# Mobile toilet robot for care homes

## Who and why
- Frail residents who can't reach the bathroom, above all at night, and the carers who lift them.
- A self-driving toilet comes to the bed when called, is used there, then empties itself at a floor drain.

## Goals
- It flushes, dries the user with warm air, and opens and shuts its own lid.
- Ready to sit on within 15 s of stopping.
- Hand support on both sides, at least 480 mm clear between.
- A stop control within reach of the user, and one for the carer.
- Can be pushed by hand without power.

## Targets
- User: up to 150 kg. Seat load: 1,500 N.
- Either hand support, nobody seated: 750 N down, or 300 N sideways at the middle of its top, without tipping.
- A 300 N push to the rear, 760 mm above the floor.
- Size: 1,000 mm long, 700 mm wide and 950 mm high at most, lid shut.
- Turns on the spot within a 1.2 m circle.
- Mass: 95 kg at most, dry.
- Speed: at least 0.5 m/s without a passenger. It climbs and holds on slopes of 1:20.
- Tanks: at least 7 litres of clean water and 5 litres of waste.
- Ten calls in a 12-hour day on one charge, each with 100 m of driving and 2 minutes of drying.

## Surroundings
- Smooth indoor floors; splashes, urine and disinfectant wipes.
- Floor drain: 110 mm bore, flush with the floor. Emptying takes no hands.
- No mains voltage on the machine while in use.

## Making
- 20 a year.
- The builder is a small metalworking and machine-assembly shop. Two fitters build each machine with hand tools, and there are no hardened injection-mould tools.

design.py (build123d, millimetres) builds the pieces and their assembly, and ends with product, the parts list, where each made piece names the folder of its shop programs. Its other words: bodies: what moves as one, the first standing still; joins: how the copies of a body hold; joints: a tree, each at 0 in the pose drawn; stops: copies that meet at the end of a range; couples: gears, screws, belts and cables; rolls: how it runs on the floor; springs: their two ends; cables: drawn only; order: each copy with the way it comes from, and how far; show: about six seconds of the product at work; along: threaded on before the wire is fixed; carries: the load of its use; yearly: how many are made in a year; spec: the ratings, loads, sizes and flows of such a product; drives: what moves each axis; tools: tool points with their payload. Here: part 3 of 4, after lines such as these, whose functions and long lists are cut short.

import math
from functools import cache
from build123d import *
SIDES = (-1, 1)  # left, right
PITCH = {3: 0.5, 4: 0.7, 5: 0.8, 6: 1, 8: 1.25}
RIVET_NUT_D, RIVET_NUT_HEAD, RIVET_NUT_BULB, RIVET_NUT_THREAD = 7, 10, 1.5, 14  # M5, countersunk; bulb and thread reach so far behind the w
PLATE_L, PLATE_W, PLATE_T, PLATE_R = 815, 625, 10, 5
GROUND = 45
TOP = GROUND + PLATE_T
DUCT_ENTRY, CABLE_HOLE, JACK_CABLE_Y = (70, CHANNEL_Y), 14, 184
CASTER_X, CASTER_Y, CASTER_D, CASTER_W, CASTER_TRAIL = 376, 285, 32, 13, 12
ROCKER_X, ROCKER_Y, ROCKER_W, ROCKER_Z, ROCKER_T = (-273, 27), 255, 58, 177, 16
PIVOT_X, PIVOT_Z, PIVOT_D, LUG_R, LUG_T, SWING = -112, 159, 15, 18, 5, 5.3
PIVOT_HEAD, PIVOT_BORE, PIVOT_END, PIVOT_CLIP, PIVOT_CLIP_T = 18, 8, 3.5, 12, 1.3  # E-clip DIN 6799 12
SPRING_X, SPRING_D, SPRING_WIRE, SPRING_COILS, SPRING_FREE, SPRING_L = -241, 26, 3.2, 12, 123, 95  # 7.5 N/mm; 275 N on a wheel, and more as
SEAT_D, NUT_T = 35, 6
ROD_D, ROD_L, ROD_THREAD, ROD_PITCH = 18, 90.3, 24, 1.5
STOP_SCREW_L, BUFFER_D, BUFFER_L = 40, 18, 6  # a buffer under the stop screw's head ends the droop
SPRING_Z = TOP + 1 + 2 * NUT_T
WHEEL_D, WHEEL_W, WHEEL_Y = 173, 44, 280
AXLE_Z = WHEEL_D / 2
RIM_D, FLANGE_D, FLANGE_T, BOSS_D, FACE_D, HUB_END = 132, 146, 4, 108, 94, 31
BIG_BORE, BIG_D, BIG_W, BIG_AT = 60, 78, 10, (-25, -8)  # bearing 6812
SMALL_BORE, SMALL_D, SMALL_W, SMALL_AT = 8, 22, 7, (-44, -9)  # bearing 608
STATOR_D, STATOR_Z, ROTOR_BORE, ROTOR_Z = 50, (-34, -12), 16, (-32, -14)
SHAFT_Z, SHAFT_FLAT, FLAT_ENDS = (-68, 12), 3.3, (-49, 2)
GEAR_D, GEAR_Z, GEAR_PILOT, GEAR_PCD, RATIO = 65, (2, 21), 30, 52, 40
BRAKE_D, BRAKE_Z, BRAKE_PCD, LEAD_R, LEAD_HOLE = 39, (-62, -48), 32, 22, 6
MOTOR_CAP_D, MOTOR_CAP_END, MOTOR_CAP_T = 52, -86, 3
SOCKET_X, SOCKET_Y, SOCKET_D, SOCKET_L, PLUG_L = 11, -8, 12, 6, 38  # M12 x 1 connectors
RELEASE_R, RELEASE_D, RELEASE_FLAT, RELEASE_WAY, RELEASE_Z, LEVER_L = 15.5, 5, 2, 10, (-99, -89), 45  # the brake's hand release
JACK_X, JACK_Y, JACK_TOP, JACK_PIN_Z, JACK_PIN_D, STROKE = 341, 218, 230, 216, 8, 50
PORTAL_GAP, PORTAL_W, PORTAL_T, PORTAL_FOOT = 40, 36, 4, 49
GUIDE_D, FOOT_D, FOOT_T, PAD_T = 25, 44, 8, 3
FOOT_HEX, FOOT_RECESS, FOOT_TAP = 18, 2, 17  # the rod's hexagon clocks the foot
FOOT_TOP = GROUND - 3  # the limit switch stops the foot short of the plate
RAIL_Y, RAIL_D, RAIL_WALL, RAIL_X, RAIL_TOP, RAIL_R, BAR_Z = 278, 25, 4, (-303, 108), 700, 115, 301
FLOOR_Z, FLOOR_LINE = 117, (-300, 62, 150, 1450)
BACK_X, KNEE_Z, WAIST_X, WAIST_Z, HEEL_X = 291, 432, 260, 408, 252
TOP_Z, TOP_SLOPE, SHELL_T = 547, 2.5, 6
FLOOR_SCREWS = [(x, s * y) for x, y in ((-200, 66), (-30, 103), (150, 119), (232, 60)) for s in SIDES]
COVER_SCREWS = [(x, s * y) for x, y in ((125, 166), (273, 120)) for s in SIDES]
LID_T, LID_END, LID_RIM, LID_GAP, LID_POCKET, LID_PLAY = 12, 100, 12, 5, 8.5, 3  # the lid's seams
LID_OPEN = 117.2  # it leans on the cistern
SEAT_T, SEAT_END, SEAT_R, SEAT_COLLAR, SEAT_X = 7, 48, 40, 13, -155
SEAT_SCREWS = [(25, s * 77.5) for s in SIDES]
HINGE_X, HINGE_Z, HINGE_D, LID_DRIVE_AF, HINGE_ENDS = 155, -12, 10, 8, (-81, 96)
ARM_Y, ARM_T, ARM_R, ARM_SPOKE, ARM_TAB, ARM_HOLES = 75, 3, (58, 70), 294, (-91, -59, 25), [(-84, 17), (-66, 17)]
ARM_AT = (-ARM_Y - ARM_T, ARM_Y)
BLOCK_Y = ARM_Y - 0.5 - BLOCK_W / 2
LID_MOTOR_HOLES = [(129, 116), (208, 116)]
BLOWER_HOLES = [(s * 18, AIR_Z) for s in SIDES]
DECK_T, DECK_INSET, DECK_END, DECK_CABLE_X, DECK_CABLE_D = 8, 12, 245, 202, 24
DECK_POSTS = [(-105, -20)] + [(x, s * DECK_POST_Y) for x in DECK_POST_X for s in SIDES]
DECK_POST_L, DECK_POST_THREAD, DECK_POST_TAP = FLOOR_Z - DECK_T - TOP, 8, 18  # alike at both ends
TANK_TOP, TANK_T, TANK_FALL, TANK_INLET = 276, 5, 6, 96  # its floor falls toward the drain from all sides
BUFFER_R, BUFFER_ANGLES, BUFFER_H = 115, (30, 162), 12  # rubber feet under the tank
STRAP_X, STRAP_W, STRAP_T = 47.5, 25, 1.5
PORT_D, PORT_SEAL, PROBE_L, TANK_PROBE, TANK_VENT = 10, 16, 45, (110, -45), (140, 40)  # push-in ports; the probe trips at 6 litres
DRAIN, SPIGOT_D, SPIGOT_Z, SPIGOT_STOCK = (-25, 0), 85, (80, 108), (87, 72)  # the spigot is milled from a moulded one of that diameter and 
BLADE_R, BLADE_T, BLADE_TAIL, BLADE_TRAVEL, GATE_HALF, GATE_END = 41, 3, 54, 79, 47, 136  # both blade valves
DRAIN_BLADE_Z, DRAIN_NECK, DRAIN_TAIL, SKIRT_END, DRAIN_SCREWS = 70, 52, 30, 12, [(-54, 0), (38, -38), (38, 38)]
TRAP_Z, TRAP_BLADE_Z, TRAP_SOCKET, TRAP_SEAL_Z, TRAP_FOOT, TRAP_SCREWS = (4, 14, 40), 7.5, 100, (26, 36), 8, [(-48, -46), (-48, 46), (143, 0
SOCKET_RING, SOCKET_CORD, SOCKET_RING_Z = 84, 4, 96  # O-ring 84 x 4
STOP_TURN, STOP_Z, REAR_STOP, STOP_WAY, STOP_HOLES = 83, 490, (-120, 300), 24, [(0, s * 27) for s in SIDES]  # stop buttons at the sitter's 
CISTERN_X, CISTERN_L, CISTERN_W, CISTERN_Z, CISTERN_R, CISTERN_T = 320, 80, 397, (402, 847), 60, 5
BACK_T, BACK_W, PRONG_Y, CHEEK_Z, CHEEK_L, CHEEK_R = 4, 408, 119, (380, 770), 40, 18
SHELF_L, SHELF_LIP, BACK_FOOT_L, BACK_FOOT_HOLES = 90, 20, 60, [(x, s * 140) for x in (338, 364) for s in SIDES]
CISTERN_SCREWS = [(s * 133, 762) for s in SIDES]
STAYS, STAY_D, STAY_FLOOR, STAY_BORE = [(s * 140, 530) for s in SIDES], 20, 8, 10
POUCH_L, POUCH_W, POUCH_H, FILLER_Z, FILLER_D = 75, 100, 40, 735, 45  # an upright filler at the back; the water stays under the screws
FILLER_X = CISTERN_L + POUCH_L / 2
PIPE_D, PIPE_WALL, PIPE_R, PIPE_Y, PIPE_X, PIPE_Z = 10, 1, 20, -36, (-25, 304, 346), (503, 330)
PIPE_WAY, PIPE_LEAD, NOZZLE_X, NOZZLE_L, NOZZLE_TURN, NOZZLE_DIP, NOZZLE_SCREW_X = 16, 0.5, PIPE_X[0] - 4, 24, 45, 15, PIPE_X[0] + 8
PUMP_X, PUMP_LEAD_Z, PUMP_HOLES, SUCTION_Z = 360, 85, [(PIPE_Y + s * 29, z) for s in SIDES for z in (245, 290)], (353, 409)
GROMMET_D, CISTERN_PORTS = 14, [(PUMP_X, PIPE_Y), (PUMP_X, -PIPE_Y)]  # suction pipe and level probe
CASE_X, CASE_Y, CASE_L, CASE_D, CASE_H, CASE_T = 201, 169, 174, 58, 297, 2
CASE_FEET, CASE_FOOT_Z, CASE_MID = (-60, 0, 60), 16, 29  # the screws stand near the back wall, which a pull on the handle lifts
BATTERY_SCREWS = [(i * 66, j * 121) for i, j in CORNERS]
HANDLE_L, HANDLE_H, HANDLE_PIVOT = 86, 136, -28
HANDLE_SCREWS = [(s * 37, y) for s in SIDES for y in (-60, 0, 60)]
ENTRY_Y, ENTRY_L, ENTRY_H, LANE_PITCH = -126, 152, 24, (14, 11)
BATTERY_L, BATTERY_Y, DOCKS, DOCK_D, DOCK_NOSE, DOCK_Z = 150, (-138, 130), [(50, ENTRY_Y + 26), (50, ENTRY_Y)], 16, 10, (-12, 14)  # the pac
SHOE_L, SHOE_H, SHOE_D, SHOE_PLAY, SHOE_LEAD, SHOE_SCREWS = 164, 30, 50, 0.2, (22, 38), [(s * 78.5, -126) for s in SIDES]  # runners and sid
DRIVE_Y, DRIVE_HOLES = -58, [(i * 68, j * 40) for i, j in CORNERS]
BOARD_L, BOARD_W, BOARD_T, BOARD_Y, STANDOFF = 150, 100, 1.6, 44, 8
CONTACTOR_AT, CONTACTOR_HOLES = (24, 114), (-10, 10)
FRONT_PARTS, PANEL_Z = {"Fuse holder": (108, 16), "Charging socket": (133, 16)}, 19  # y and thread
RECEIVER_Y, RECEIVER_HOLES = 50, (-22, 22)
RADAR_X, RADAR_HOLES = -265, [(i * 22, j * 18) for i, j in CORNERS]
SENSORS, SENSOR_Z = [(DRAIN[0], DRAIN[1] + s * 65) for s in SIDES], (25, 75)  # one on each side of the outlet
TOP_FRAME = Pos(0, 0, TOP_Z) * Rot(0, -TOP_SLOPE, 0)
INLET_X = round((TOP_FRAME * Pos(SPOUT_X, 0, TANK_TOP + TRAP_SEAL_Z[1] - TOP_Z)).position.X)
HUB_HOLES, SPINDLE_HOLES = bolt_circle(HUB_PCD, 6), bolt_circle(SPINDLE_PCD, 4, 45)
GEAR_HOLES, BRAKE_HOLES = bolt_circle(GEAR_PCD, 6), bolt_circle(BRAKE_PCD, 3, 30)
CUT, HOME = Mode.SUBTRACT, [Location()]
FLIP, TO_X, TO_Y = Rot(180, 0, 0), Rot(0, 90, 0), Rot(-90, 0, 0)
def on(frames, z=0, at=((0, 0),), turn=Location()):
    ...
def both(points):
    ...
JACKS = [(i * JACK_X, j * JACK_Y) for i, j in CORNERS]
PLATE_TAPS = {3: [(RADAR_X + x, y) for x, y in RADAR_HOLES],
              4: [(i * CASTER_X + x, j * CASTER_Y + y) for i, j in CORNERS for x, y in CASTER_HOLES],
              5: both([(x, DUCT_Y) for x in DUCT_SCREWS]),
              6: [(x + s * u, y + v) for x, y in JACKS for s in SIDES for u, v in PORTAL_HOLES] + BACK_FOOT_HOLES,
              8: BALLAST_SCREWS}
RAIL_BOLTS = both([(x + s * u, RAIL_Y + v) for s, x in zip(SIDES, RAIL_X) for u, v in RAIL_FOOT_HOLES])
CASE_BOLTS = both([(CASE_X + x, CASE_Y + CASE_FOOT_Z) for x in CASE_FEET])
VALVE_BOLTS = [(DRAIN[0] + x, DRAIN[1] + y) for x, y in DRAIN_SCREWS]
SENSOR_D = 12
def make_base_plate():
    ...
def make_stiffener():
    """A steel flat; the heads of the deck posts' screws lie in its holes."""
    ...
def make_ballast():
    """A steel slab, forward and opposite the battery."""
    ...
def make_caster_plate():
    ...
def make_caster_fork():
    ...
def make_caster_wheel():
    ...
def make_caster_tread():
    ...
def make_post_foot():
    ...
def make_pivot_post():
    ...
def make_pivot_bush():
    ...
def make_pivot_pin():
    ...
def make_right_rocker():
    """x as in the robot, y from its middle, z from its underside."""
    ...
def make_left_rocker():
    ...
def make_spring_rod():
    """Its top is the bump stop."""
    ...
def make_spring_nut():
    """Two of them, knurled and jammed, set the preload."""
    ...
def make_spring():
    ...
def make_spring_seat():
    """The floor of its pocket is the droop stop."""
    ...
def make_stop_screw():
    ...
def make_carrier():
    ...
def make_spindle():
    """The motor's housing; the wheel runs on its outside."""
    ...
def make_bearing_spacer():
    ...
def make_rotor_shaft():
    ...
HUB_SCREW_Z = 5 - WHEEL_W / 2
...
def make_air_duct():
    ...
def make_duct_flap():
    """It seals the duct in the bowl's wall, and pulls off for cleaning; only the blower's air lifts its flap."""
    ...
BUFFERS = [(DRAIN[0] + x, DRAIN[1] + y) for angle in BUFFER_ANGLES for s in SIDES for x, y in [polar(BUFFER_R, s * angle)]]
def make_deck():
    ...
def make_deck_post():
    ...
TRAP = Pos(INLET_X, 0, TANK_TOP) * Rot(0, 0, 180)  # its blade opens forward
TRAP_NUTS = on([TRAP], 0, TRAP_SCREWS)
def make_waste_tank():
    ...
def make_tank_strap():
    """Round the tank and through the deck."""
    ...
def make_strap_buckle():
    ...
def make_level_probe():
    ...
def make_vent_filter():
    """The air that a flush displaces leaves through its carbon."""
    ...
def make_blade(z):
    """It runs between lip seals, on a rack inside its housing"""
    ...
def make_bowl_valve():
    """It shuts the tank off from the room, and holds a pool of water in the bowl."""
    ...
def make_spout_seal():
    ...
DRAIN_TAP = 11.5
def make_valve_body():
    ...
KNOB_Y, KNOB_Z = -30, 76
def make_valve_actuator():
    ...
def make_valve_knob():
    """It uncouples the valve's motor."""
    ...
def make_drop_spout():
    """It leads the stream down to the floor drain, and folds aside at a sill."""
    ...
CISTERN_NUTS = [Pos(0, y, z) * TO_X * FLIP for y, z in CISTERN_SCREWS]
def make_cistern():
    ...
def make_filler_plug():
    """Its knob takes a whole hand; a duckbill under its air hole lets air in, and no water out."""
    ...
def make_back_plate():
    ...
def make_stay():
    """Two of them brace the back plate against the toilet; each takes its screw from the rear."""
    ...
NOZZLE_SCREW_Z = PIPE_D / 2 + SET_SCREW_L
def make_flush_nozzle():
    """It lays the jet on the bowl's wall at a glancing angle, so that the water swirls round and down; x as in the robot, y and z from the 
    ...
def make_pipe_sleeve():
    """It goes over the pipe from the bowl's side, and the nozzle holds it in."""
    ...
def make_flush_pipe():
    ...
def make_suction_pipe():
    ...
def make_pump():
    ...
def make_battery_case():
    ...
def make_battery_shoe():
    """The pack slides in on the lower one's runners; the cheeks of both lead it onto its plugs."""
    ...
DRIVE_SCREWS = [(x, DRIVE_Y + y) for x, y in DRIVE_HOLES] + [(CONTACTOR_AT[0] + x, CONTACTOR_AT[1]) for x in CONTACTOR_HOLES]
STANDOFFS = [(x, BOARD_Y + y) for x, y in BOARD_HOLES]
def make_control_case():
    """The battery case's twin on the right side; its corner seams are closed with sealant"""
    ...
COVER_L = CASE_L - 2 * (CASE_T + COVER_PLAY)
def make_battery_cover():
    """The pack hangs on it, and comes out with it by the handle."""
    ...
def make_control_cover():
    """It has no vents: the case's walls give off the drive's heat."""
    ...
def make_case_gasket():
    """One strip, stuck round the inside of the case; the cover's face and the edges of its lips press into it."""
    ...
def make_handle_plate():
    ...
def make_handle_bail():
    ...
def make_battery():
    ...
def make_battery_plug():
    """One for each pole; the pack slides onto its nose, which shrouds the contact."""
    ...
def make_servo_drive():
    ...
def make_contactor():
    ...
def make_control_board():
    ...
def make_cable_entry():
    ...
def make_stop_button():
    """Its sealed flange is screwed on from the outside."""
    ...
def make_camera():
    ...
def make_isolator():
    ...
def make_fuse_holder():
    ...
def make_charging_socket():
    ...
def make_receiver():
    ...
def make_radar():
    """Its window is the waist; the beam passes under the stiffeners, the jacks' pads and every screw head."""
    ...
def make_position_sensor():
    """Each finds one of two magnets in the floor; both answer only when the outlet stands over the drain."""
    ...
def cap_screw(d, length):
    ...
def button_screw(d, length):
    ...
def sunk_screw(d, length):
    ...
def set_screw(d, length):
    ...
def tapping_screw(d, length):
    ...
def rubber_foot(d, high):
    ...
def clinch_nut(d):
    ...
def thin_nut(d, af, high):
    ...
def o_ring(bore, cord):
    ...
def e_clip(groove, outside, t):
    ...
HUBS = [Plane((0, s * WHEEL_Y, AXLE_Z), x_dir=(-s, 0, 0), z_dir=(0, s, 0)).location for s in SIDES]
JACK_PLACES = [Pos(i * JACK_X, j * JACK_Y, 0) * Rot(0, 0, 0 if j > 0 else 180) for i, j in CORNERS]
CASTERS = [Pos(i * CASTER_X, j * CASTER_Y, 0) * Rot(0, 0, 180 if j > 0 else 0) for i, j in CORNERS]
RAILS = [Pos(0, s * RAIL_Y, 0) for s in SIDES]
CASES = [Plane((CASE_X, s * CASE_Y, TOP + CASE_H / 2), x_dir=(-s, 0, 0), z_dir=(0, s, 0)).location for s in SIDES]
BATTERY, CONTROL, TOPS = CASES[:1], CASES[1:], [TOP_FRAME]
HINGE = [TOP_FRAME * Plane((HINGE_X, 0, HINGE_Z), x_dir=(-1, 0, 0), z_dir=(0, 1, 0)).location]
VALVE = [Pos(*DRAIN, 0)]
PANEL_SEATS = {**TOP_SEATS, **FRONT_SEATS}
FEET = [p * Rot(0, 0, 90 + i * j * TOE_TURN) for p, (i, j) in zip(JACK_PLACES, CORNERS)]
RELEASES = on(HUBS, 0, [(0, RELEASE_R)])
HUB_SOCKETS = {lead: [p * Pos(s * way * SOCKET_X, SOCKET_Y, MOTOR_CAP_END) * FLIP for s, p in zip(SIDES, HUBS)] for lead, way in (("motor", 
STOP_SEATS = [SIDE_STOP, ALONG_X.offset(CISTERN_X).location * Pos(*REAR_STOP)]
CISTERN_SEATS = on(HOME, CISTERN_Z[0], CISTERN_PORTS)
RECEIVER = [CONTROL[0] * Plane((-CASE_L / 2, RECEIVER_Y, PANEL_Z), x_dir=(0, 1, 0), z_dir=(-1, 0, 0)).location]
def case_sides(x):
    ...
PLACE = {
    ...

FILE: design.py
    **{name: [p * Pos(0, 0, z) for p in HUBS for z in SMALL_AT] for name in ("Motor bearing inner", "Motor bearing outer")},
    "Shaft seal": on(HUBS, -HUB_END),
    "Motor grommet": on(RELEASES, MOTOR_CAP_END), "Release shaft": RELEASES, "Release lever": RELEASES, "Lever screw": on(RELEASES, LEVER_SCREW_Z, [(LEVER_HUB, 0)], TO_X),
    **{f"{lead.title()} {half}": seats for lead, seats in HUB_SOCKETS.items() for half in ("socket", "plug")},
    "Reducer screw": on(HUBS, GEAR_Z[1] - 5, GEAR_HOLES),
    "Hub screw": on(HUBS, HUB_SCREW_Z, HUB_HOLES, FLIP),
    "Brake screw": on(HUBS, BRAKE_Z[0] - 2, BRAKE_HOLES, FLIP),
    "Spindle screw": on(HUBS, BRAKE_Z[1] - 3, SPINDLE_HOLES, FLIP),
    "Jack leg": [p * Rot(0, 0, a) for p in JACK_PLACES for a in (0, 180)],
    **{name: JACK_PLACES for name in ("Jack cap", "Actuator", "Actuator tube", "Actuator nose", "Push rod")},
    "Jack pin": on(JACK_PLACES, JACK_PIN_Z, turn=TO_X),
    "Jack clip": [p * Pos(s * (JACK_CLIP_X + 0.025), 0, JACK_PIN_Z) * Rot(0, s * 90, 90) for p in JACK_PLACES for s in SIDES],
    "Jack guide": on(JACK_PLACES, TOP), "Jack foot": on(FEET, FOOT_TOP), "Jack pad": on(FEET, FOOT_TOP - FOOT_T - PAD_T),
    "Jack foot screw": on(JACK_PLACES, FOOT_TOP - FOOT_T, turn=FLIP),
    "Jack screw": on(HOME, TOP + PORTAL_T, PLATE_TAPS[6][:-len(BACK_FOOT_HOLES)]),
    "Rail hoop": RAILS, "Crossbar": on(RAILS, BAR_Z, [(sum(RAIL_X) / 2, 0)]),
    "Rail foot": [p * Pos(x, 0, TOP) * Rot(0, 0, a) for p in RAILS for x, a in zip(RAIL_X, (180, 0))],
    "Rail screw": on(HOME, GROUND, RAIL_BOLTS, FLIP),
    "Deck": on(HOME, FLOOR_Z), "Deck grommet": on(HOME, FLOOR_Z - DECK_T, [(DECK_CABLE_X, 0)]), "Deck post": on(HOME, TOP, DECK_POSTS),
    "Deck screw": on(HOME, FLOOR_Z, DECK_POSTS), "Deck post screw": on(HOME, GROUND, DECK_POSTS, FLIP),
    "Toilet body": HOME, "Waste tank": HOME, "Tank seal": on(HOME, TANK_TOP, [(INLET_X, 0)], FLIP),
    "Tank foot": on(HOME, FLOOR_Z, BUFFERS, FLIP), "Tank strap": [Pos(STRAP_X, 0, 0)], "Strap buckle": [Pos(STRAP_X, 0, 0)], "Tank nut": TRAP_NUTS,
    "Port seal": on(HOME, TANK_TOP, [TANK_PROBE, TANK_VENT], FLIP) + CISTERN_SEATS,
    "Level probe": [Pos(*TANK_PROBE, TANK_TOP + 2), CISTERN_SEATS[1] * FLIP * Pos(0, 0, 2)], "Vent filter": [Pos(*TANK_VENT, TANK_TOP + 2)],
    "Bowl valve": [TRAP], "Bowl blade": [TRAP], "Spout seal": [TRAP], "Bowl valve screw": on(TRAP_NUTS, TRAP_FOOT),
    "Body nut": FLOOR_NUTS + STAY_NUTS + STOP_NUTS, "Body insert": on(TOPS, 0, COVER_SCREWS + SEAT_SCREWS), "Seat screw": on(TOPS, SEAT_T, SEAT_SCREWS),
    "Stop button": STOP_SEATS, "Side stop screw": on(STOP_NUTS, 3), "Rear stop screw": on(STOP_SEATS[1:], 3, STOP_HOLES), "Rear stop nut": on(STOP_SEATS[1:], -BACK_T, STOP_HOLES, FLIP),
    "Duct flap": [AIR_WAY], "Pipe sleeve": on(HOME, PIPE_Z[0], [(0, PIPE_Y)], TO_X),
    "Flush nozzle": on(HOME, PIPE_Z[0], [(0, PIPE_Y)]), "Nozzle screw": on(HOME, PIPE_Z[0] + NOZZLE_SCREW_Z, [(NOZZLE_SCREW_X, PIPE_Y)]),
    "Body screw": on(HOME, FLOOR_Z - DECK_T, FLOOR_SCREWS, FLIP),
    **{name: TOPS for name in ("Seat", "Lid", "Top cover", "Lid motor")},
    "Top cover screw": on(TOPS, LID_T, COVER_SCREWS),
    "Lid insert": on(TOPS, 0, LID_INSERTS, FLIP), "Cover insert": on(TOPS, 0, COVER_INSERTS, FLIP),
    "Hinge arm": on(TOPS, HINGE_Z, [(HINGE_X, y) for y in ARM_AT]),
    "Hinge shaft": HINGE, "Lid motor output": HINGE, "Hinge block": [HINGE[0] * Pos(0, 0, s * BLOCK_Y) for s in SIDES],
    "Arm screw": on(TOPS, -ARM_T, LID_INSERTS, FLIP), "Block screw": on(TOPS, 2 * HINGE_Z, BLOCK_SCREWS, FLIP),
    "Lid motor screw": on(TOPS, -3, LID_MOTOR_HOLES, FLIP),
    "Blower": [BLOWER], "Blower screw": [Pos(BACK_X, y, z) * TO_X for y, z in BLOWER_HOLES],
    "Air duct": [AIR_WAY], "Duct screw": [BLOWER * DUCT_SCREW],
    **{name: VALVE for name in ("Valve body", "Valve actuator", "Valve blade", "Drop spout")},
    "Valve knob": on(VALVE, KNOB_Z, [(0, KNOB_Y)]), "Valve screw": on(HOME, GROUND, VALVE_BOLTS, FLIP),
    "Socket ring": on(VALVE, SOCKET_RING_Z),
    "Back plate": HOME, "Back plate screw": on(HOME, TOP + BACK_T, BACK_FOOT_HOLES),
    "Stay": STAY_NUTS, "Stay screw": on(STAY_NUTS, STAY_FLOOR),
    "Cistern": [Pos(CISTERN_X, 0, 0)],
    "Cistern nut": [Pos(CISTERN_X, 0, 0) * seat for seat in CISTERN_NUTS],
    "Cistern screw": [Pos(CISTERN_X - BACK_T, y, z) * TO_X * FLIP for y, z in CISTERN_SCREWS],
    "Filler plug": [Pos(CISTERN_X + FILLER_X, 0, FILLER_Z) * FLIP],
    "Suction pipe": [Pos(PUMP_X, PIPE_Y, SUCTION_Z[0])],
    "Flush pipe": [Pos(0, PIPE_Y, 0)], "Pump": HOME, "Pump grommet": [Pos(CISTERN_X - BACK_T, PIPE_Y, PUMP_LEAD_Z) * TO_X],
    "Pump screw": [Pos(CISTERN_X + 3, y, z) * TO_X for y, z in PUMP_HOLES], "Pump nut": [Pos(CISTERN_X - BACK_T, y, z) * TO_X * FLIP for y, z in PUMP_HOLES],
    "Battery case": BATTERY, "Battery cover": BATTERY, "Battery": BATTERY, "Control case": CONTROL, "Control cover": CONTROL,
    "Case nut": [case * Pos(x, CASE_T - CASE_H / 2, CASE_FOOT_Z) * TO_Y for case in CASES for x in CASE_FEET],
    "Case screw": on(HOME, GROUND, CASE_BOLTS, FLIP),
    "Cover nut": [p * FLIP for p in case_sides(COVER_L / 2 - CASE_T)], "Cover screw": case_sides(CASE_L / 2),
    "Battery screw": on(BATTERY, CASE_D, BATTERY_SCREWS),
    "Battery plug": on(BATTERY, 0, DOCKS),
    "Battery shoe": [BATTERY[0] * Rot(0, 0, a) for a in (0, 180)], "Shoe screw": on(BATTERY, 0, both(SHOE_SCREWS), FLIP), "Case gasket": CONTROL,
    "Handle plate": on(BATTERY, CASE_D), "Handle bail": on(BATTERY, CASE_D),
    "Handle nut": on(BATTERY, CASE_D - CASE_T, HANDLE_SCREWS, FLIP), "Handle screw": on(BATTERY, CASE_D + 1.5, HANDLE_SCREWS),
    "Servo drive": on(CONTROL, CASE_T, [(0, DRIVE_Y)]), "Contactor": on(CONTROL, CASE_T, [CONTACTOR_AT]),
    "Drive screw": on(CONTROL, 0, DRIVE_SCREWS, FLIP),

    "Standoff": on(CONTROL, 0, STANDOFFS), "Control board": on(CONTROL, STANDOFF, [(0, BOARD_Y)]), "Board screw": on(CONTROL, STANDOFF + BOARD_T, STANDOFFS),
    "Cable entry": on(CONTROL, 0, [(0, ENTRY_Y)]),
    **{name: [seat] for name, seat in PANEL_SEATS.items()},
    "Panel nut M22": on([PANEL_SEATS["Isolator"]], -CASE_T, turn=FLIP),
    "Panel nut M16": on([PANEL_SEATS[name] for name in ("Camera", "Board fuse", *FRONT_PARTS)], -CASE_T, turn=FLIP) + on(BATTERY, 0, DOCKS, FLIP),
    "Receiver": RECEIVER,
    "Receiver nut": on(RECEIVER, -CASE_T, [(x, 0) for x in RECEIVER_HOLES], FLIP), "Receiver screw": on(RECEIVER, 2, [(x, 0) for x in RECEIVER_HOLES]),
    "Radar": [Pos(RADAR_X, 0, GROUND)], "Radar screw": on(HOME, GROUND - 6, PLATE_TAPS[3], FLIP),
    "Position sensor": on(HOME, 0, SENSORS), "Sensor nut": on(HOME, TOP, SENSORS) + on(HOME, GROUND, SENSORS, FLIP),
}


def placed(name, piece):
    return [place * piece for place in PLACE[name]]


if __name__ == "__main__":
    assembly = Compound(children=[
        *placed("Base plate", make_base_plate()),  # Base plate
        *placed("Stiffener", make_stiffener()),  # Stiffener
        *placed("Stiffener screw", sunk_screw(5, 20)),  # Stiffener screw
        *placed("Plate grommet", make_grommet(CABLE_HOLE, 10, PLATE_T)),  # Plate grommet
        *placed("Ballast", make_ballast()),  # Ballast
        *placed("Ballast screw", cap_screw(8, 25)),  # Ballast screw
        *placed("Caster plate", make_caster_plate()),  # Caster plate
        *placed("Caster fork", make_caster_fork()),  # Caster fork
        *placed("Caster wheel", make_caster_wheel()),  # Caster wheel
        *placed("Caster tread", make_caster_tread()),  # Caster tread
        *placed("Caster screw", button_screw(4, 10)),  # Caster screw
        *placed("Post foot", make_post_foot()),  # Post foot
        *placed("Pivot post", make_pivot_post()),  # Pivot post
        *placed("Post screw", sunk_screw(8, 25)),  # Post screw
        *placed("Post foot screw", cap_screw(6, 16)),  # Post foot screw
        *placed("Pivot bush", make_pivot_bush()),  # Pivot bush
        *placed("Pivot pin", make_pivot_pin()),  # Pivot pin
        *placed("Pivot clip", e_clip(PIVOT_CLIP, 23, PIVOT_CLIP_T)),  # Pivot clip
        *placed("Left rocker", make_left_rocker()),  # Left rocker
        *placed("Right rocker", make_right_rocker()),  # Right rocker
        *placed("Spring rod", make_spring_rod()),  # Spring rod
        *placed("Spring rod screw", cap_screw(8, 25)),  # Spring rod screw
        *placed("Spring nut", make_spring_nut()),  # Spring nut
        *placed("Spring", make_spring()),  # Spring
        *placed("Spring seat", make_spring_seat()),  # Spring seat
        *placed("Stop screw", make_stop_screw()),  # Stop screw
        *placed("Stop buffer", make_ring(BUFFER_D, 9.7, (-BUFFER_L, 0))),  # Stop buffer
        *placed("Carrier screw", sunk_screw(6, 25)),  # Carrier screw
        *placed("Carrier", make_carrier()),  # Carrier
        *placed("Spindle", make_spindle()),  # Spindle
        *placed("Bearing spacer", make_bearing_spacer()),  # Bearing spacer
        *placed("Rotor shaft", make_rotor_shaft()),  # Rotor shaft
        *placed("Hub", make_hub()),  # Hub
        *placed("Wheel cap", make_wheel_cap()),  # Wheel cap
        *placed("Motor cap", make_motor_cap()),  # Motor cap
        *placed("Tyre", make_tyre()),  # Tyre
        *placed("Stator", make_stator()),  # Stator
        *placed("Rotor", make_ring(29, ROTOR_BORE, ROTOR_Z)),  # Rotor
        *placed("Reducer case", make_reducer_case()),  # Reducer case
        *placed("Reducer sun", make_shaft_hub(14, (FLAT_ENDS[1], GEAR_Z[1] - 7))),  # Reducer sun
        *placed("Reducer output", make_reducer_output()),  # Reducer output
        *placed("Brake", make_brake()),  # Brake
        *placed("Brake disc", make_shaft_hub(26, (BRAKE_Z[1] - 4, FLAT_ENDS[0]))),  # Brake disc
        *placed("Encoder", make_encoder()),  # Encoder
        *placed("Encoder disc", make_shaft_hub(18, (BRAKE_Z[0] - 6, BRAKE_Z[0] - 0.5))),  # Encoder disc
        *placed("Wheel bearing inner", make_ring(65.6, BIG_BORE, (0, BIG_W))),  # Wheel bearing inner
        *placed("Wheel bearing outer", make_outer_ring(BIG_D, 72.5, 66, BIG_W)),  # Wheel bearing outer
        *placed("Motor bearing inner", make_ring(12.5, SMALL_BORE, (0, SMALL_W))),  # Motor bearing inner
        *placed("Motor bearing outer", make_outer_ring(SMALL_D, 17.5, 12.9, SMALL_W)),  # Motor bearing outer
        *placed("Shaft seal", make_shaft_seal()),  # Shaft seal
        *placed("Motor grommet", make_grommet(RELEASE_WAY, RELEASE_D + 0.1, MOTOR_CAP_T)),  # Motor grommet
        *placed("Release shaft", make_release_shaft()),  # Release shaft
        *placed("Release lever", make_release_lever()),  # Release lever
        *placed("Lever screw", set_screw(4, SET_SCREW_L)),  # Lever screw
        *placed("Motor socket", make_hub_socket()),  # Motor socket
        *placed("Motor plug", make_hub_plug()),  # Motor plug
        *placed("Feedback socket", make_hub_socket()),  # Feedback socket
        *placed("Feedback plug", make_hub_plug()),  # Feedback plug
        *placed("Reducer screw", cap_screw(3, 20)),  # Reducer screw
        *placed("Hub screw", cap_screw(4, 25)),  # Hub screw
        *placed("Brake screw", cap_screw(3, 25)),  # Brake screw
        *placed("Spindle screw", cap_screw(4, 20)),  # Spindle screw
        *placed("Jack leg", make_jack_leg()),  # Jack leg
        *placed("Jack cap", make_jack_cap()),  # Jack cap
        *placed("Actuator", make_actuator()),  # Actuator
        *placed("Actuator tube", make_actuator_tube()),  # Actuator tube
        *placed("Actuator nose", make_actuator_nose()),  # Actuator nose
        *placed("Push rod", make_push_rod()),  # Push rod
        *placed("Jack pin", make_jack_pin()),  # Jack pin
        *placed("Jack clip", e_clip(JACK_CLIP, 12, JACK_CLIP_T)),  # Jack clip
        *placed("Jack guide", make_jack_guide()),  # Jack guide
        *placed("Jack foot", make_jack_foot()),  # Jack foot
        *placed("Jack pad", make_jack_pad()),  # Jack pad
        *placed("Jack foot screw", sunk_screw(8, 20)),  # Jack foot screw
        *placed("Jack screw", button_screw(6, 14)),  # Jack screw
        *placed("Rail hoop", make_rail_hoop()),  # Rail hoop
        *placed("Crossbar", make_crossbar()),  # Crossbar
        *placed("Rail foot", make_rail_foot()),  # Rail foot
        *placed("Rail screw", sunk_screw(6, 16)),  # Rail screw
        *placed("Deck", make_deck()),  # Deck
        *placed("Deck grommet", make_grommet(DECK_CABLE_D, 18, DECK_T)),  # Deck grommet
        *placed("Deck post", make_deck_post()),  # Deck post
        *placed("Deck screw", sunk_screw(DECK_POST_THREAD, 20)),  # Deck screw
        *placed("Deck post screw", cap_screw(DECK_POST_THREAD, 25)),  # Deck post screw
        *placed("Toilet body", make_toilet_body()),  # Toilet body
        *placed("Waste tank", make_waste_tank()),  # Waste tank
        *placed("Tank seal", make_grommet(TANK_INLET, SPIGOT_D - 2, TANK_T, TRAP_Z[0])),  # Tank seal
        *placed("Body insert", make_ring(6, 5, (-6, 0))),  # Body insert
        *placed("Body nut", make_rivet_nut(SHELL_T)),  # Body nut
        *placed("Tank nut", make_rivet_nut(TANK_T)),  # Tank nut
        *placed("Tank foot", rubber_foot(20, BUFFER_H)),  # Tank foot
        *placed("Tank strap", make_tank_strap()),  # Tank strap
        *placed("Strap buckle", make_strap_buckle()),  # Strap buckle
        *placed("Port seal", make_grommet(PORT_SEAL, PORT_D - 1, TANK_T)),  # Port seal
        *placed("Level probe", make_level_probe()),  # Level probe
        *placed("Vent filter", make_vent_filter()),  # Vent filter
        *placed("Bowl valve", make_bowl_valve()),  # Bowl valve
        *placed("Bowl blade", make_blade(TRAP_BLADE_Z)),  # Bowl blade
        *placed("Spout seal", make_spout_seal()),  # Spout seal
        *placed("Bowl valve screw", cap_screw(5, 25)),  # Bowl valve screw
        *placed("Body screw", cap_screw(5, 25)),  # Body screw
        *placed("Seat", make_seat()),  # Seat
        *placed("Seat screw", sunk_screw(5, 12)),  # Seat screw
        *placed("Lid", make_lid()),  # Lid
        *placed("Top cover", make_top_cover()),  # Top cover
        *placed("Lid motor", make_lid_motor()),  # Lid motor
        *placed("Blower", make_blower()),  # Blower
        *placed("Top cover screw", sunk_screw(5, 20)),  # Top cover screw
        *placed("Lid insert", make_ring(5, 4, (-8, 0))),  # Lid insert
        *placed("Cover insert", make_ring(5, 4, (-8, 0))),  # Cover insert
        *placed("Hinge arm", make_hinge_arm()),  # Hinge arm
        *placed("Hinge shaft", make_hinge_shaft()),  # Hinge shaft
        *placed("Lid motor output", make_lid_motor_output()),  # Lid motor output
        *placed("Hinge block", make_hinge_block()),  # Hinge block
        *placed("Arm screw", button_screw(4, 10)),  # Arm screw
        *placed("Block screw", cap_screw(4, 30)),  # Block screw
        *placed("Lid motor screw", button_screw(4, 10)),  # Lid motor screw
        *placed("Blower screw", button_screw(4, 12)),  # Blower screw
        *placed("Air duct", make_air_duct()),  # Air duct
        *placed("Duct flap", make_duct_flap()),  # Duct flap
        *placed("Duct screw", set_screw(4, SET_SCREW_L)),  # Duct screw
        *placed("Valve body", make_valve_body()),  # Valve body
        *placed("Valve actuator", make_valve_actuator()),  # Valve actuator
        *placed("Valve blade", make_blade(DRAIN_BLADE_Z)),  # Valve blade
        *placed("Valve knob", make_valve_knob()),  # Valve knob
        *placed("Valve screw", cap_screw(5, 20)),  # Valve screw
        *placed("Drop spout", make_drop_spout()),  # Drop spout
        *placed("Socket ring", o_ring(SOCKET_RING, SOCKET_CORD)),  # Socket ring
        *placed("Back plate", make_back_plate()),  # Back plate
        *placed("Back plate screw", button_screw(6, 14)),  # Back plate screw
        *placed("Stay", make_stay()),  # Stay
        *placed("Stay screw", cap_screw(5, 25)),  # Stay screw
        *placed("Cistern", make_cistern()),  # Cistern
        *placed("Cistern nut", make_rivet_nut(CISTERN_T)),  # Cistern nut
        *placed("Cistern screw", button_screw(5, 20)),  # Cistern screw
        *placed("Filler plug", make_filler_plug()),  # Filler plug
        *placed("Suction pipe", make_suction_pipe()),  # Suction pipe
        *placed("Flush pipe", make_flush_pipe()),  # Flush pipe
        *placed("Pipe sleeve", make_pipe_sleeve()),  # Pipe sleeve
        *placed("Flush nozzle", make_flush_nozzle()),  # Flush nozzle
        *placed("Nozzle screw", set_screw(4, SET_SCREW_L)),  # Nozzle screw
        *placed("Pump", make_pump()),  # Pump
        *placed("Pump grommet", make_grommet(GROMMET_D, 9, BACK_T)),  # Pump grommet
        *placed("Pump screw", button_screw(4, 10)),  # Pump screw
        *placed("Pump nut", clinch_nut(4)),  # Pump nut
        *placed("Battery case", make_battery_case()),  # Battery case
        *placed("Battery cover", make_battery_cover()),  # Battery cover
        *placed("Battery", make_battery()),  # Battery
        *placed("Battery shoe", make_battery_shoe()),  # Battery shoe
        *placed("Shoe screw", tapping_screw(2.9, 9.5)),  # Shoe screw
        *placed("Control case", make_control_case()),  # Control case
        *placed("Control cover", make_control_cover()),  # Control cover
        *placed("Case gasket", make_case_gasket()),  # Case gasket
        *placed("Case nut", clinch_nut(5)),  # Case nut
        *placed("Case screw", cap_screw(5, 16)),  # Case screw
        *placed("Cover nut", clinch_nut(4)),  # Cover nut
        *placed("Cover screw", button_screw(4, 8)),  # Cover screw
        *placed("Battery screw", button_screw(4, 8)),  # Battery screw
        *placed("Battery plug", make_battery_plug()),  # Battery plug
        *placed("Handle plate", make_handle_plate()),  # Handle plate
        *placed("Handle bail", make_handle_bail()),  # Handle bail
        *placed("Handle nut", clinch_nut(4)),  # Handle nut
        *placed("Handle screw", button_screw(4, 6)),  # Handle screw
        *placed("Servo drive", make_servo_drive()),  # Servo drive
        *placed("Contactor", make_contactor()),  # Contactor
        *placed("Drive screw", button_screw(4, 8)),  # Drive screw
        *placed("Standoff", make_ring(4.2, 3, (0, STANDOFF))),  # Standoff
        *placed("Control board", make_control_board()),  # Control board
        *placed("Board screw", button_screw(3, 6)),  # Board screw
        *placed("Cable entry", make_cable_entry()),  # Cable entry
        *placed("Stop button", make_stop_button()),  # Stop button
        *placed("Side stop screw", button_screw(5, 20)),  # Side stop screw
        *placed("Rear stop screw", button_screw(5, 12)),  # Rear stop screw
        *placed("Rear stop nut", clinch_nut(5)),  # Rear stop nut
        *placed("Camera", make_camera()),  # Camera
        *placed("Isolator", make_isolator()),  # Isolator
        *placed("Fuse holder", make_fuse_holder()),  # Fuse holder
        *placed("Board fuse", make_fuse_holder()),  # Board fuse
        *placed("Charging socket", make_charging_socket()),  # Charging socket
        *placed("Panel nut M22", thin_nut(22, 27, 5)),  # Panel nut M22
        *placed("Panel nut M16", thin_nut(16, 19, 3)),  # Panel nut M16
        *placed("Receiver", make_receiver()),  # Receiver
        *placed("Receiver nut", clinch_nut(3)),  # Receiver nut
        *placed("Receiver screw", button_screw(3, 6)),  # Receiver screw
        *placed("Radar", make_radar()),  # Radar
        *placed("Radar screw", cap_screw(3, 12)),  # Radar screw
        *placed("Position sensor", make_position_sensor()),  # Position sensor
        *placed("Sensor nut", thin_nut(SENSOR_D, 17, 4)),  # Sensor nut
    ])


def copies(*names):
    return [f"{name}-{k + 1}" for name in names for k in range(len(PLACE[name]))]


def share(k, count, *names):
    """The copies that belong to the k-th of count like units."""
    return [copy for name in names for n in [len(PLACE[name]) // count] for copy in copies(name)[k * n:(k + 1) * n]]


def spot(frame, *point):
    return [round(v, 2) for v in (frame * Pos(*point)).position]


def way(frame, *direction):
    return [round(v, 5) for v in (frame * Pos(*direction)).position - frame.position]


def made(name, material, finish, **more):
    return {name: {"folder": name.lower().replace(" ", "_"), "material": material, "finish": finish, **more}}


def thread(d, a, b, at=((0, 0),), male=False, pitch=None):
    return [{"male": male, "d": d, "pitch": pitch or PITCH[d], "from": [*p, a], "to": [*p, b]} for p in at]


def thread_between(d, a, b):
    return [{"male": False, "d": d, "pitch": PITCH[d], "from": a, "to": b}]


def rivet_nut(name, wall):
    return {name: {"bought": f"closed-end rivet nut M5, countersunk, for a wall of {wall}", "material": "stainless steel", "finish": "stainless steel", "grams": 4, "set": True,
                   "threads": thread(5, -wall - RIVET_NUT_BULB, -wall - RIVET_NUT_THREAD)}}


def unit(bought, material, **parts):
    """The parts of one bought unit: name = (finish, grams) or (finish, grams, threads)."""
    return {name.replace("_", " "): {"bought": bought, "material": material, "finish": finish, "grams": grams, **({"threads": more[0]} if more else {})}
            for name, (finish, grams, *more) in parts.items()}


ALU, STEEL, SHEET, STAINLESS, ACETAL = "aluminium 6061-T6", "mild steel S235", "steel DC01", "stainless steel 304", "acetal (POM)"
GREY, WHITE, DARK, BLACK = "#a9a59e paint", "#f4f1f4 paint", "#453f4b paint", "black plastic"
HUB_SOCKET_THREADS = thread(SOCKET_D, 0, -SOCKET_L, male=True, pitch=1) + thread(SOCKET_D, 3, 11, male=True, pitch=1)
HUB_PLUG_THREAD = thread(SOCKET_D, 4, 11, pitch=1)
STRAP = "polyester webbing strap 25 x 800 with a cam buckle"

PIECES = {
    **made("Base plate", ALU, "#c9c2c0 paint"), **made("Stiffener", STEEL, GREY), **made("Ballast", STEEL, GREY),
    **made("Post foot", STEEL, "#d9d0c3 paint"), **made("Pivot post", ALU, "#d9d0c3 paint"), **made("Pivot bush", "phosphor bronze", "bronze"), **made("Pivot pin", STAINLESS, "stainless steel"),
    **made("Left rocker", ALU, "#b9b0b2 paint"), **made("Right rocker", ALU, "#b9b0b2 paint"),
    **made("Spring rod", STAINLESS, "stainless steel", threads=thread(ROD_D, 0, ROD_THREAD, male=True, pitch=ROD_PITCH)),
    **made("Spring nut", ALU, "aluminium", threads=thread(ROD_D, 0, NUT_T, pitch=ROD_PITCH)),
    **made("Spring", "spring steel", "zinc steel"), **made("Spring seat", ALU, "aluminium"),
    **made("Carrier", ALU, DARK), **made("Spindle", "aluminium 7075-T6", "aluminium"), **made("Bearing spacer", ALU, "aluminium"), **made("Rotor shaft", "steel C45", "steel"),
    **made("Hub", ALU, DARK), **made("Wheel cap", ALU, DARK), **made("Motor cap", ALU, DARK),
    **made("Jack leg", STEEL, GREY), **made("Jack cap", STEEL, GREY), **made("Jack pin", "alloy steel 42CrMo4", "zinc steel"),
    **made("Jack guide", ACETAL, BLACK), **made("Jack foot", STEEL, "zinc steel"), **made("Jack pad", "rubber NBR", "black rubber"),
    **made("Rail hoop", STAINLESS, "stainless steel"), **made("Crossbar", STAINLESS, "stainless steel"), **made("Rail foot", "stainless steel 1.4462 (duplex)", "stainless steel"),
    **made("Deck", ALU, WHITE), **made("Deck post", ALU, "aluminium"),
    **made("Toilet body", "HDPE", "white plastic"), **made("Waste tank", "HDPE", "dark grey plastic"), **made("Cistern", "HDPE", "white plastic"),
    **made("Seat", "PP", "white plastic"), **made("Lid", "ABS", "white plastic"), **made("Top cover", "ABS", "white plastic"),
    **made("Hinge arm", STAINLESS, "stainless steel"), **made("Hinge shaft", STAINLESS, "stainless steel"), **made("Hinge block", ACETAL, "white plastic"),
    **made("Air duct", STAINLESS, "stainless steel"), **made("Flush pipe", STAINLESS, "stainless steel"), **made("Suction pipe", STAINLESS, "stainless steel"),
    **made("Back plate", STEEL, GREY),
    **made("Battery case", SHEET, WHITE), **made("Battery cover", SHEET, WHITE), **made("Control case", SHEET, WHITE), **made("Control cover", SHEET, WHITE),
    **made("Control board", "FR4", "green plastic"), **made("Stay", STEEL, GREY), **made("Battery shoe", "PA12", "dark grey plastic"),
    **unit("low plate caster 32 mm, polyurethane wheel, 80 kg", "steel", Caster_plate=("zinc steel", 38), Caster_fork=("zinc steel", 32), Caster_wheel=("#c8c8c8 plastic", 12), Caster_tread=("black rubber", 6)),
    **unit("solid rubber tyre 173 x 44 for a rim of 132", "rubber NR", Tyre=("black rubber", 430)),
    **unit("frameless brushless servo motor 50 x 14, 24 V 100 W, 3000 rpm, 0.32 N m rated, 0.8 peak", "steel", Stator=("copper", 135), Rotor=("steel", 55)),
    **unit("planetary reducer 40:1, two stages, 65 x 22, 15 N m rated, 30 peak", "steel", Reducer_case=("blackened steel", 270), Reducer_sun=("steel", 9), Reducer_output=("steel", 105)),
    **unit("spring-applied brake 39 x 14, 24 V 5 W, 0.32 N m, with a cam hand release that latches", "steel", Brake=("zinc steel", 95), Brake_disc=("dark grey plastic", 5), Release_shaft=("steel", 7)),
    **unit("lever knob 45 long for a 5 mm shaft, brass hub tapped M4", "PA6", Release_lever=("red plastic", 8, thread_between(4, [LEVER_HUB, 0, LEVER_SCREW_Z], [RELEASE_D / 2, 0, LEVER_SCREW_Z]))),
    **unit("M12 panel socket, L-coded, 16 A, with three 1 mm2 leads", "brass", Motor_socket=("chrome", 14, HUB_SOCKET_THREADS)),
    **unit("M12 panel socket, A-coded, 8 poles, with leads", "brass", Feedback_socket=("chrome", 11, HUB_SOCKET_THREADS)),
    **unit("M12 cable plug, L-coded, 16 A, moulded on a cable of 3 x 1.5 mm2", "PA6", Motor_plug=(BLACK, 16, HUB_PLUG_THREAD)),
    **unit("M12 cable plug, A-coded, 8 poles, moulded on a shielded cable", "PA6", Feedback_plug=(BLACK, 14, HUB_PLUG_THREAD)),
    **unit("incremental kit encoder 1024 lines, 5 V, bore 8", "PBT", Encoder=(BLACK, 6), Encoder_disc=("aluminium", 3)),
    **unit("sealed ball bearing 6812-2RS, 60 x 78 x 10", "bearing steel", Wheel_bearing_inner=("steel", 42), Wheel_bearing_outer=("steel", 62)),
    **unit("radial shaft seal 70 x 80 x 5", "rubber NBR", Shaft_seal=("black rubber", 6)),
    **unit("linear actuator 24 V 36 W, 1500 N rated, 1800 peak, stroke 50, self-locking screw, 6 mm hexagon socket for winding by hand, two limit switches, rod guided against turning, its hexagon end tapped M8", "aluminium",
           Actuator=("aluminium", 510), Actuator_tube=("#6f6c78 paint", 170), Actuator_nose=(BLACK, 15), Push_rod=("stainless steel", 125, thread(8, ROD_END, ROD_END + FOOT_TAP))),
    **unit("shoulder screw ISO 7379 10 x 40, M8", "steel", Stop_screw=("blackened steel", 39, thread(8, 0, -13, male=True))),
    **unit("polyurethane damping washer 18 x 6 for a pin of 10, 90 Shore A", "TPU", Stop_buffer=("black rubber", 1.3)),
    **unit("worm gear motor for toilet lids 24 V 8 W, 5 N m, 5 rpm, with position pot and a clutch that slips at 7 N m", "PBT", Lid_motor=(BLACK, 190), Lid_motor_output=("steel", 25)),
    **unit("warm-air blower 24 V 60 W, PTC heater with thermostat and thermal fuse, brass inserts", "PBT",
           Blower=(BLACK, 150, thread(4, 0, 8, BLOWER_TAPS) + thread_between(4, spot(DUCT_SCREW, 0, 0, 0), spot(DUCT_SCREW, 0, 0, -SET_SCREW_L)))),
    **unit("gate valve 75 mm with an 85 mm socket and gear motor 24 V 6 W, 150 N rated, 200 peak, with end switches", "brass",
           Valve_body=("brass", 1300, thread(5, TOP, TOP + DRAIN_TAP, DRAIN_SCREWS)), Valve_blade=("stainless steel", 165), Valve_actuator=("#6c6a74 plastic", 280), Valve_knob=("#b8235a plastic", 9)),
    **unit("toilet blade valve 75 mm with a sealed socket and gear motor 24 V 6 W, 150 N rated, 200 peak, with end switches", "PP",
           Bowl_valve=("dark grey plastic", 340), Bowl_blade=("white plastic", 20)),
    **unit("rubber socket seal 100 for a spout of 90", "rubber EPDM", Spout_seal=("black rubber", 18)),
    **unit("rubber drop spout for a tail of 85", "rubber EPDM", Drop_spout=("black rubber", 28)),
    "Tank strap": {"bought": STRAP, "material": "fabric", "finish": "black fabric", "grams": 25, "flexible": True},
    **unit(STRAP, "zinc", Strap_buckle=("zinc steel", 35)),
    **unit("push-in capacitive level probe 10 x 45, 24 V 0.3 W", "PP", Level_probe=("white plastic", 12)),
    **unit("push-in activated carbon vent filter 45 x 60", "PP", Vent_filter=(BLACK, 55)),
    **unit("flush pump 24 V 40 W, 10 l/min, with 10 mm push-fit ports and a check valve that opens at 0.15 bar", "PP", Pump=(BLACK, 480)),
    **unit("45 degree elbow nozzle with an O-ring for a pipe of 10, tapped M4", "acetal",
           Flush_nozzle=("white plastic", 7, thread(4, NOZZLE_SCREW_Z, PIPE_D / 2, [(NOZZLE_SCREW_X, 0)]))),
    **unit("flanged silicone sleeve 10 x 1.8, 22 long", "silicone", Pipe_sleeve=("white rubber", 2)),
    **unit("silicone non-return flap for a tube of 22", "silicone", Duct_flap=("white rubber", 4)),
    **rivet_nut("Body nut", SHELL_T), **rivet_nut("Tank nut", TANK_T), **rivet_nut("Cistern nut", CISTERN_T),
    **unit("rubber pipe grommet 96 for a pipe of 85", "rubber EPDM", Tank_seal=("black rubber", 28)),
    **unit("rubber pipe grommet 16 for a pipe of 10", "rubber EPDM", Port_seal=("black rubber", 2)),
    **unit("rubber filler plug 45 with a knob and a duckbill air valve", "rubber EPDM", Filler_plug=("white rubber", 40)),
    **unit("rubber grommet 10 for a shaft of 5", "rubber EPDM", Motor_grommet=("black rubber", 1)),
    **unit("rubber cable grommet 14 for 4 mm plate", "rubber EPDM", Pump_grommet=("black rubber", 1)),
    **unit("rubber cable grommet 14 for 10 mm plate", "rubber EPDM", Plate_grommet=("black rubber", 2)),
    **unit("rubber cable grommet 24 for 8 mm plate", "rubber EPDM", Deck_grommet=("black rubber", 3)),
    **unit("blind-mate battery plug, one pole, 40 A, M16 barrel", "PA6", Battery_plug=(BLACK, 9, thread(DOCK_D, 0, -8, male=True, pitch=1))),
    **unit("split rubber cable entry strip 152 x 24, 20 ways", "rubber EPDM", Cable_entry=("black rubber", 22)),
    **unit("self-adhesive closed-cell foam strip 6 x 6", "foam", Case_gasket=("black rubber", 6)),
    **unit("folding chest handle 86 x 136 with return spring", "stainless steel", Handle_plate=("stainless steel", 160), Handle_bail=("stainless steel", 70)),
    **unit("LiFePO4 battery pack 25.6 V 15 Ah with protection board, thermistor, 40 A fuse and brass inserts", "ABS",
           Battery=("#27509b plastic", 3500, thread(4, CASE_D - CASE_T, CASE_D - CASE_T - 8, BATTERY_SCREWS))),
    **unit("two-axis servo drive 24 V, 15 A an axis, with brake outputs and RS-485", "aluminium", Servo_drive=("#24262a paint", 430, thread(4, 0, 8, DRIVE_HOLES))),
    **unit("DC contactor 24 V coil 2 W, 40 A", "PBT", Contactor=(BLACK, 70, thread(4, 0, 8, [(x, 0) for x in CONTACTOR_HOLES]))),
    **unit("latching mushroom stop button 40 mm on a sealed flange, two break contacts of 10 A", "PA6", Stop_button=("red plastic", 60)),
    **unit("battery isolator switch 22 mm, 50 A", "PA6", Isolator=(BLACK, 50, thread(22, 0, -10, male=True, pitch=1))),
    **unit("Wi-Fi dome camera 5 V 1.5 W, M16 stem", "PC", Camera=(BLACK, 35, thread(16, 0, -10, male=True, pitch=1))),
    **unit("sealed panel fuse holder with 30 A fuse", "bakelite", Fuse_holder=(BLACK, 18, thread(16, 0, -10, male=True, pitch=1))),
    **unit("sealed panel fuse holder with 10 A fuse", "bakelite", Board_fuse=(BLACK, 18, thread(16, 0, -10, male=True, pitch=1))),
    **unit("charging socket M16 with recessed contacts, 29 V 5 A", "zinc", Charging_socket=("chrome", 12, thread(16, 0, -10, male=True, pitch=1))),
    **unit("panel nut M22 x 1", "brass", Panel_nut_M22=("chrome", 9, thread(22, 0, 5, pitch=1))),
    **unit("panel nut M16 x 1", "brass", Panel_nut_M16=("chrome", 3, thread(16, 0, 3, pitch=1))),
    **unit("2.4 GHz remote control receiver 5 V 0.3 W", "ABS", Receiver=(BLACK, 14)),
    **unit("planar laser scanner 5 V 1 W, 12 m", "PC", Radar=(BLACK, 45)),
    **unit("magnetic position sensor M12, range 35 mm, 24 V 0.3 W", "brass", Position_sensor=("#4a4a48 paint", 28, thread(SENSOR_D, SENSOR_Z[0], SENSOR_Z[1] - 6, male=True, pitch=1))),
    **unit("sensor nut M12 x 1", "brass", Sensor_nut=("#4a4a48 paint", 4, thread(SENSOR_D, 0, 4, pitch=1))),
    # Screws are stainless, and go in with medium threadlocker where they end in metal
    **{name: {"bought": size} for size, names in {
        "BEARING 608": ["Motor bearing inner", "Motor bearing outer"], "DIN6799 12": ["Pivot clip"], "DIN6799 6": ["Jack clip"], "ISO4026 M4x6 A4": ["Duct screw", "Nozzle screw", "Lever screw"],
        "ORING 84x4": ["Socket ring"], "FOOT 20x12": ["Tank foot"], "TAPPING 2.9x9.5": ["Shoe screw"],
        "ISO4762 M3x12": ["Radar screw"], "ISO4762 M3x20": ["Reducer screw"], "ISO4762 M3x25": ["Brake screw"],
        "ISO4762 M4x20": ["Spindle screw"], "ISO4762 M4x25": ["Hub screw"], "ISO4762 M4x30": ["Block screw"],
        "ISO4762 M5x16": ["Case screw"], "ISO4762 M5x20": ["Valve screw"], "ISO4762 M5x25": ["Body screw", "Stay screw", "Bowl valve screw"],
        "ISO4762 M6x16": ["Post foot screw"], "ISO4762 M8x25": ["Spring rod screw", "Deck post screw", "Ballast screw"],
        "ISO7380 M3x6": ["Board screw", "Receiver screw"], "ISO7380 M4x6": ["Handle screw"], "ISO7380 M4x8": ["Cover screw", "Battery screw", "Drive screw"],
        "ISO7380 M4x10": ["Caster screw", "Arm screw", "Lid motor screw", "Pump screw"], "ISO7380 M4x12": ["Blower screw"],
        "ISO7380 M5x12": ["Rear stop screw"], "ISO7380 M5x20": ["Cistern screw", "Side stop screw"], "ISO7380 M6x14": ["Jack screw", "Back plate screw"],
        "ISO10642 M5x12": ["Seat screw"], "ISO10642 M5x20": ["Top cover screw", "Stiffener screw"], "ISO10642 M6x16": ["Rail screw"],
        "ISO10642 M6x25": ["Carrier screw"], "ISO10642 M8x20": ["Jack foot screw", "Deck screw"], "ISO10642 M8x25": ["Post screw"],
        "INSERT M4x8": ["Lid insert", "Cover insert"], "INSERT M5x6": ["Body insert"],
        "CLINCH M3": ["Receiver nut"], "CLINCH M4": ["Cover nut", "Handle nut", "Pump nut"], "CLINCH M5": ["Case nut", "Rear stop nut"], "STANDOFF M3x8": ["Standoff"]}.items() for name in names},
}

SIDE_NAMES = ("left", "right")
JACK_NAMES = ("front left", "front right", "rear left", "rear right")
ROCKER_COPIES = copies("Left rocker", "Right rocker")
BODIES = {"frame": ["Base plate-1"], "lid": copies("Lid", "Lid insert", "Hinge arm", "Arm screw", "Hinge shaft", "Lid motor output"),
          "bowl blade": ["Bowl blade-1"], "drain blade": ["Valve blade-1"], "handle": ["Handle bail-1"]}
JOINTS, DRIVES, COUPLES, STOPS, COILS, JOINS = [], [], [], [], [], []


def hinge(name, base, moves, at, axis, **more):
    JOINTS.append({"name": name, "type": "hinge", "on": base, "moves": moves, "at": at, "axis": axis, **more})


def join(how, parts, holders):
    """Each part with its holder; a holder takes its share of the parts."""
    JOINS.extend([part, holders[k * len(holders) // len(parts)], how] for k, part in enumerate(parts))


for k, (s, side) in enumerate(zip(SIDES, SIDE_NAMES)):
    n, axle = k + 1, [0, s * WHEEL_Y, AXLE_Z]
    BODIES[f"{side} rocker"] = [ROCKER_COPIES[k]] + share(k, 2, "Pivot pin", "Pivot clip", "Spring seat", "Carrier", "Carrier screw", "Spindle", "Bearing spacer", "Stator", "Wheel bearing inner", "Motor bearing outer",
                                                        "Reducer case", "Reducer screw", "Brake", "Encoder", "Brake screw", "Motor cap", "Motor grommet", "Spindle screw",
                                                        "Motor socket", "Motor plug", "Feedback socket", "Feedback plug")
    BODIES[f"{side} release"] = share(k, 2, "Release shaft", "Release lever", "Lever screw")
    BODIES[f"{side} wheel"] = share(k, 2, "Hub", "Wheel cap", "Tyre", "Wheel bearing outer", "Shaft seal", "Hub screw", "Reducer output")
    BODIES[f"{side} rotor"] = share(k, 2, "Rotor shaft", "Rotor", "Motor bearing inner", "Reducer sun", "Brake disc", "Encoder disc")
    hinge(f"{side} rocker", "frame", f"{side} rocker", [PIVOT_X, s * ROCKER_Y, PIVOT_Z], [0, -1, 0], range=[-SWING, SWING])
    hinge(f"{side} wheel", f"{side} rocker", f"{side} wheel", axle, [0, -1, 0])
    hinge(f"{side} rotor", f"{side} rocker", f"{side} rotor", axle, [0, -1, 0])
    # Turned forward, the lever frees the wheel, and the cart is pushed by its rails
    hinge(f"{side} release", f"{side} rocker", f"{side} release", spot(RELEASES[k], 0, 0, BRAKE_Z[0]), [0, -1, 0], range=[0, 90], holds_by=[f"Release shaft-{n}", f"Brake-{n}"])
    STOPS += [{"joint": f"{side} rocker", "at": SWING, "between": [f"Spring seat-{n}", f"Spring rod-{n}"]},
              {"joint": f"{side} rocker", "at": -SWING, "between": [f"Spring seat-{n}", f"Stop buffer-{n}"]}]
    COILS.append({"copy": f"Spring-{n}", "from": ["frame", [SPRING_X, s * ROCKER_Y, SPRING_Z]], "to": [f"{side} rocker", [SPRING_X, s * ROCKER_Y, SPRING_Z + SPRING_L]]})
    COUPLES.append({"follows": f"{side} rotor", "drive": f"{side} wheel", "ratio": RATIO, "between": [f"Reducer sun-{n}", f"Reducer output-{n}"], "unit": True})
    # 0.32 N m x 40 x 0.88; 64 rpm gives 0.58 m/s. The drive takes 1 s or more to reach it, so that the casters keep the floor.
    DRIVES.append({"joint": f"{side} wheel", "by": [f"Stator-{n}", f"Rotor-{n}"], "rated": 11, "peak": 28, "speed": 384, "brake": True})

for k, name in enumerate(JACK_NAMES):
    n = k + 1
    BODIES[f"{name} foot"] = share(k, 4, "Push rod", "Jack foot", "Jack pad", "Jack foot screw")
    BODIES[f"{name} fork"], BODIES[f"{name} caster"] = [f"Caster fork-{n}"], share(k, 4, "Caster wheel", "Caster tread")
    JOINTS.append({"name": f"{name} jack", "type": "slide", "on": "frame", "moves": f"{name} foot", "at": [*JACKS[k], TOP], "axis": [0, 0, -1], "range": [0, STROKE]})
    DRIVES.append({"joint": f"{name} jack", "by": [f"Actuator tube-{n}", f"Push rod-{n}"], "rated": 1500, "peak": 1800, "speed": 6})
    hinge(f"{name} swivel", "frame", f"{name} fork", spot(CASTERS[k], 0, 0, GROUND - 7), [0, 0, 1])
    hinge(f"{name} caster", f"{name} fork", f"{name} caster", spot(CASTERS[k], 0, CASTER_TRAIL, CASTER_D / 2), way(CASTERS[k], 1, 0, 0))

hinge("lid", "frame", "lid", spot(HINGE[0], 0, 0, 0), [0, 1, 0], range=[0, LID_OPEN])
JOINTS += [{"name": name, "type": "slide", "on": "frame", "moves": f"{name} blade", "at": spot(seat, 0, 0, z), "axis": way(seat, 1, 0, 0), "range": [0, BLADE_TRAVEL]}
           for name, seat, z in (("bowl", TRAP, TRAP_BLADE_Z), ("drain", VALVE[0], DRAIN_BLADE_Z))]
hinge("handle", "frame", "handle", spot(BATTERY[0], HANDLE_PIVOT, 0, CASE_D + 8), [0, 0, -1], range=[0, 90], holds_by="hand")
DRIVES += [{"joint": "lid", "by": ["Lid motor-1", "Lid motor output-1"], "rated": 5, "peak": 7, "speed": 30},
           {"joint": "bowl", "by": ["Bowl valve-1", "Bowl blade-1"], "rated": 150, "peak": 200, "speed": 15},
           {"joint": "drain", "by": ["Valve actuator-1", "Valve blade-1"], "rated": 150, "peak": 200, "speed": 15}]
STOPS.append({"joint": "lid", "at": LID_OPEN, "between": ["Lid-1", "Cistern-1"]})

join("press", copies("Pivot bush"), copies("Pivot post"))
join("press", copies("Spring seat"), ROCKER_COPIES)
join("press", copies("Stop buffer"), copies("Stop screw"))
join("glue", copies("Stator"), copies("Spindle"))
join("glue", copies("Rotor"), copies("Rotor shaft"))
join("press", copies("Wheel bearing outer"), copies("Hub"))
join("press", copies("Shaft seal"), copies("Hub"))
join("press", copies("Tyre"), copies("Hub"))  # stretched on, then clamped by the wheel cap
join("press", copies("Motor bearing inner"), copies("Rotor shaft"))
join("snap", copies("Motor grommet"), copies("Motor cap"))
join("weld", copies("Jack leg"), copies("Jack cap"))  # TIG, outside seams
join("press", copies("Jack guide"), ["Base plate-1"])
join("glue", copies("Jack pad"), copies("Jack foot"))
join("weld", copies("Crossbar"), copies("Rail hoop"))  # TIG
join("weld", copies("Rail foot"), copies("Rail hoop"))  # TIG
join("weld", copies("Stay"), ["Back plate-1"])  # TIG
for nut, host in (("Body nut", "Toilet body"), ("Tank nut", "Waste tank"), ("Cistern nut", "Cistern")):
    join("stake", copies(nut), copies(host))
join("press", copies("Duct flap", "Pipe sleeve"), ["Toilet body-1"])
for insert, host in (("Body insert", "Toilet body"), ("Lid insert", "Lid"), ("Cover insert", "Top cover")):
    join("press", copies(insert), copies(host))  # knurled, and melted in
join("snap", ["Filler plug-1"], ["Cistern-1"])
join("snap", copies("Port seal"), ["Waste tank-1", "Cistern-1"])
join("snap", ["Level probe-1", "Vent filter-1", "Level probe-2"], ["Port seal-1", "Port seal-2", "Port seal-4"])
join("press", ["Spout seal-1"], ["Bowl valve-1"])
join("snap", ["Drop spout-1"], ["Valve body-1"])
join("snap", ["Tank seal-1"], ["Waste tank-1"])
join("press", ["Socket ring-1"], ["Valve body-1"])  # it lies squeezed in its groove
join("press", ["Suction pipe-1", "Flush pipe-1"], ["Pump-1"])  # push-fit ports, each with a collet and an O-ring
join("snap", copies("Plate grommet"), ["Base plate-1"])
join("snap", ["Deck grommet-1", "Pump grommet-1"], ["Deck-1", "Back plate-1"])
join("press", copies("Pump nut", "Rear stop nut"), ["Back plate-1"])
join("glue", copies("Tank foot"), ["Deck-1"])
join("tie", 2 * ["Tank strap-1"], ["Waste tank-1", "Deck-1"])
join("glue", ["Case gasket-1"], ["Control case-1"])
join("press", copies("Case nut"), ["Battery case-1", "Control case-1"])
join("press", copies("Cover nut"), ["Battery cover-1", "Control cover-1"])
join("press", copies("Handle nut"), ["Battery cover-1"])
join("press", copies("Standoff", "Receiver nut"), ["Control case-1"])
join("snap", ["Cable entry-1"], ["Control case-1"])

# Order of assembly

UP, BELOW, FRONT, REAR, LEFT, RIGHT = [0, 0, 1], [0, 0, -1], [-1, 0, 0], [1, 0, 0], [0, -1, 0], [0, 1, 0]
LID_UP, LID_DOWN = way(TOP_FRAME, 0, 0, 1), way(TOP_FRAME, 0, 0, -1)


def put(names, direction=None, travel=None):
    return {"put": names, **({"from": direction, "travel": travel} if direction else {})}


def group(name, steps, direction, travel):
    return [{"group": name, "steps": steps}, put(["@" + name], direction, travel)]
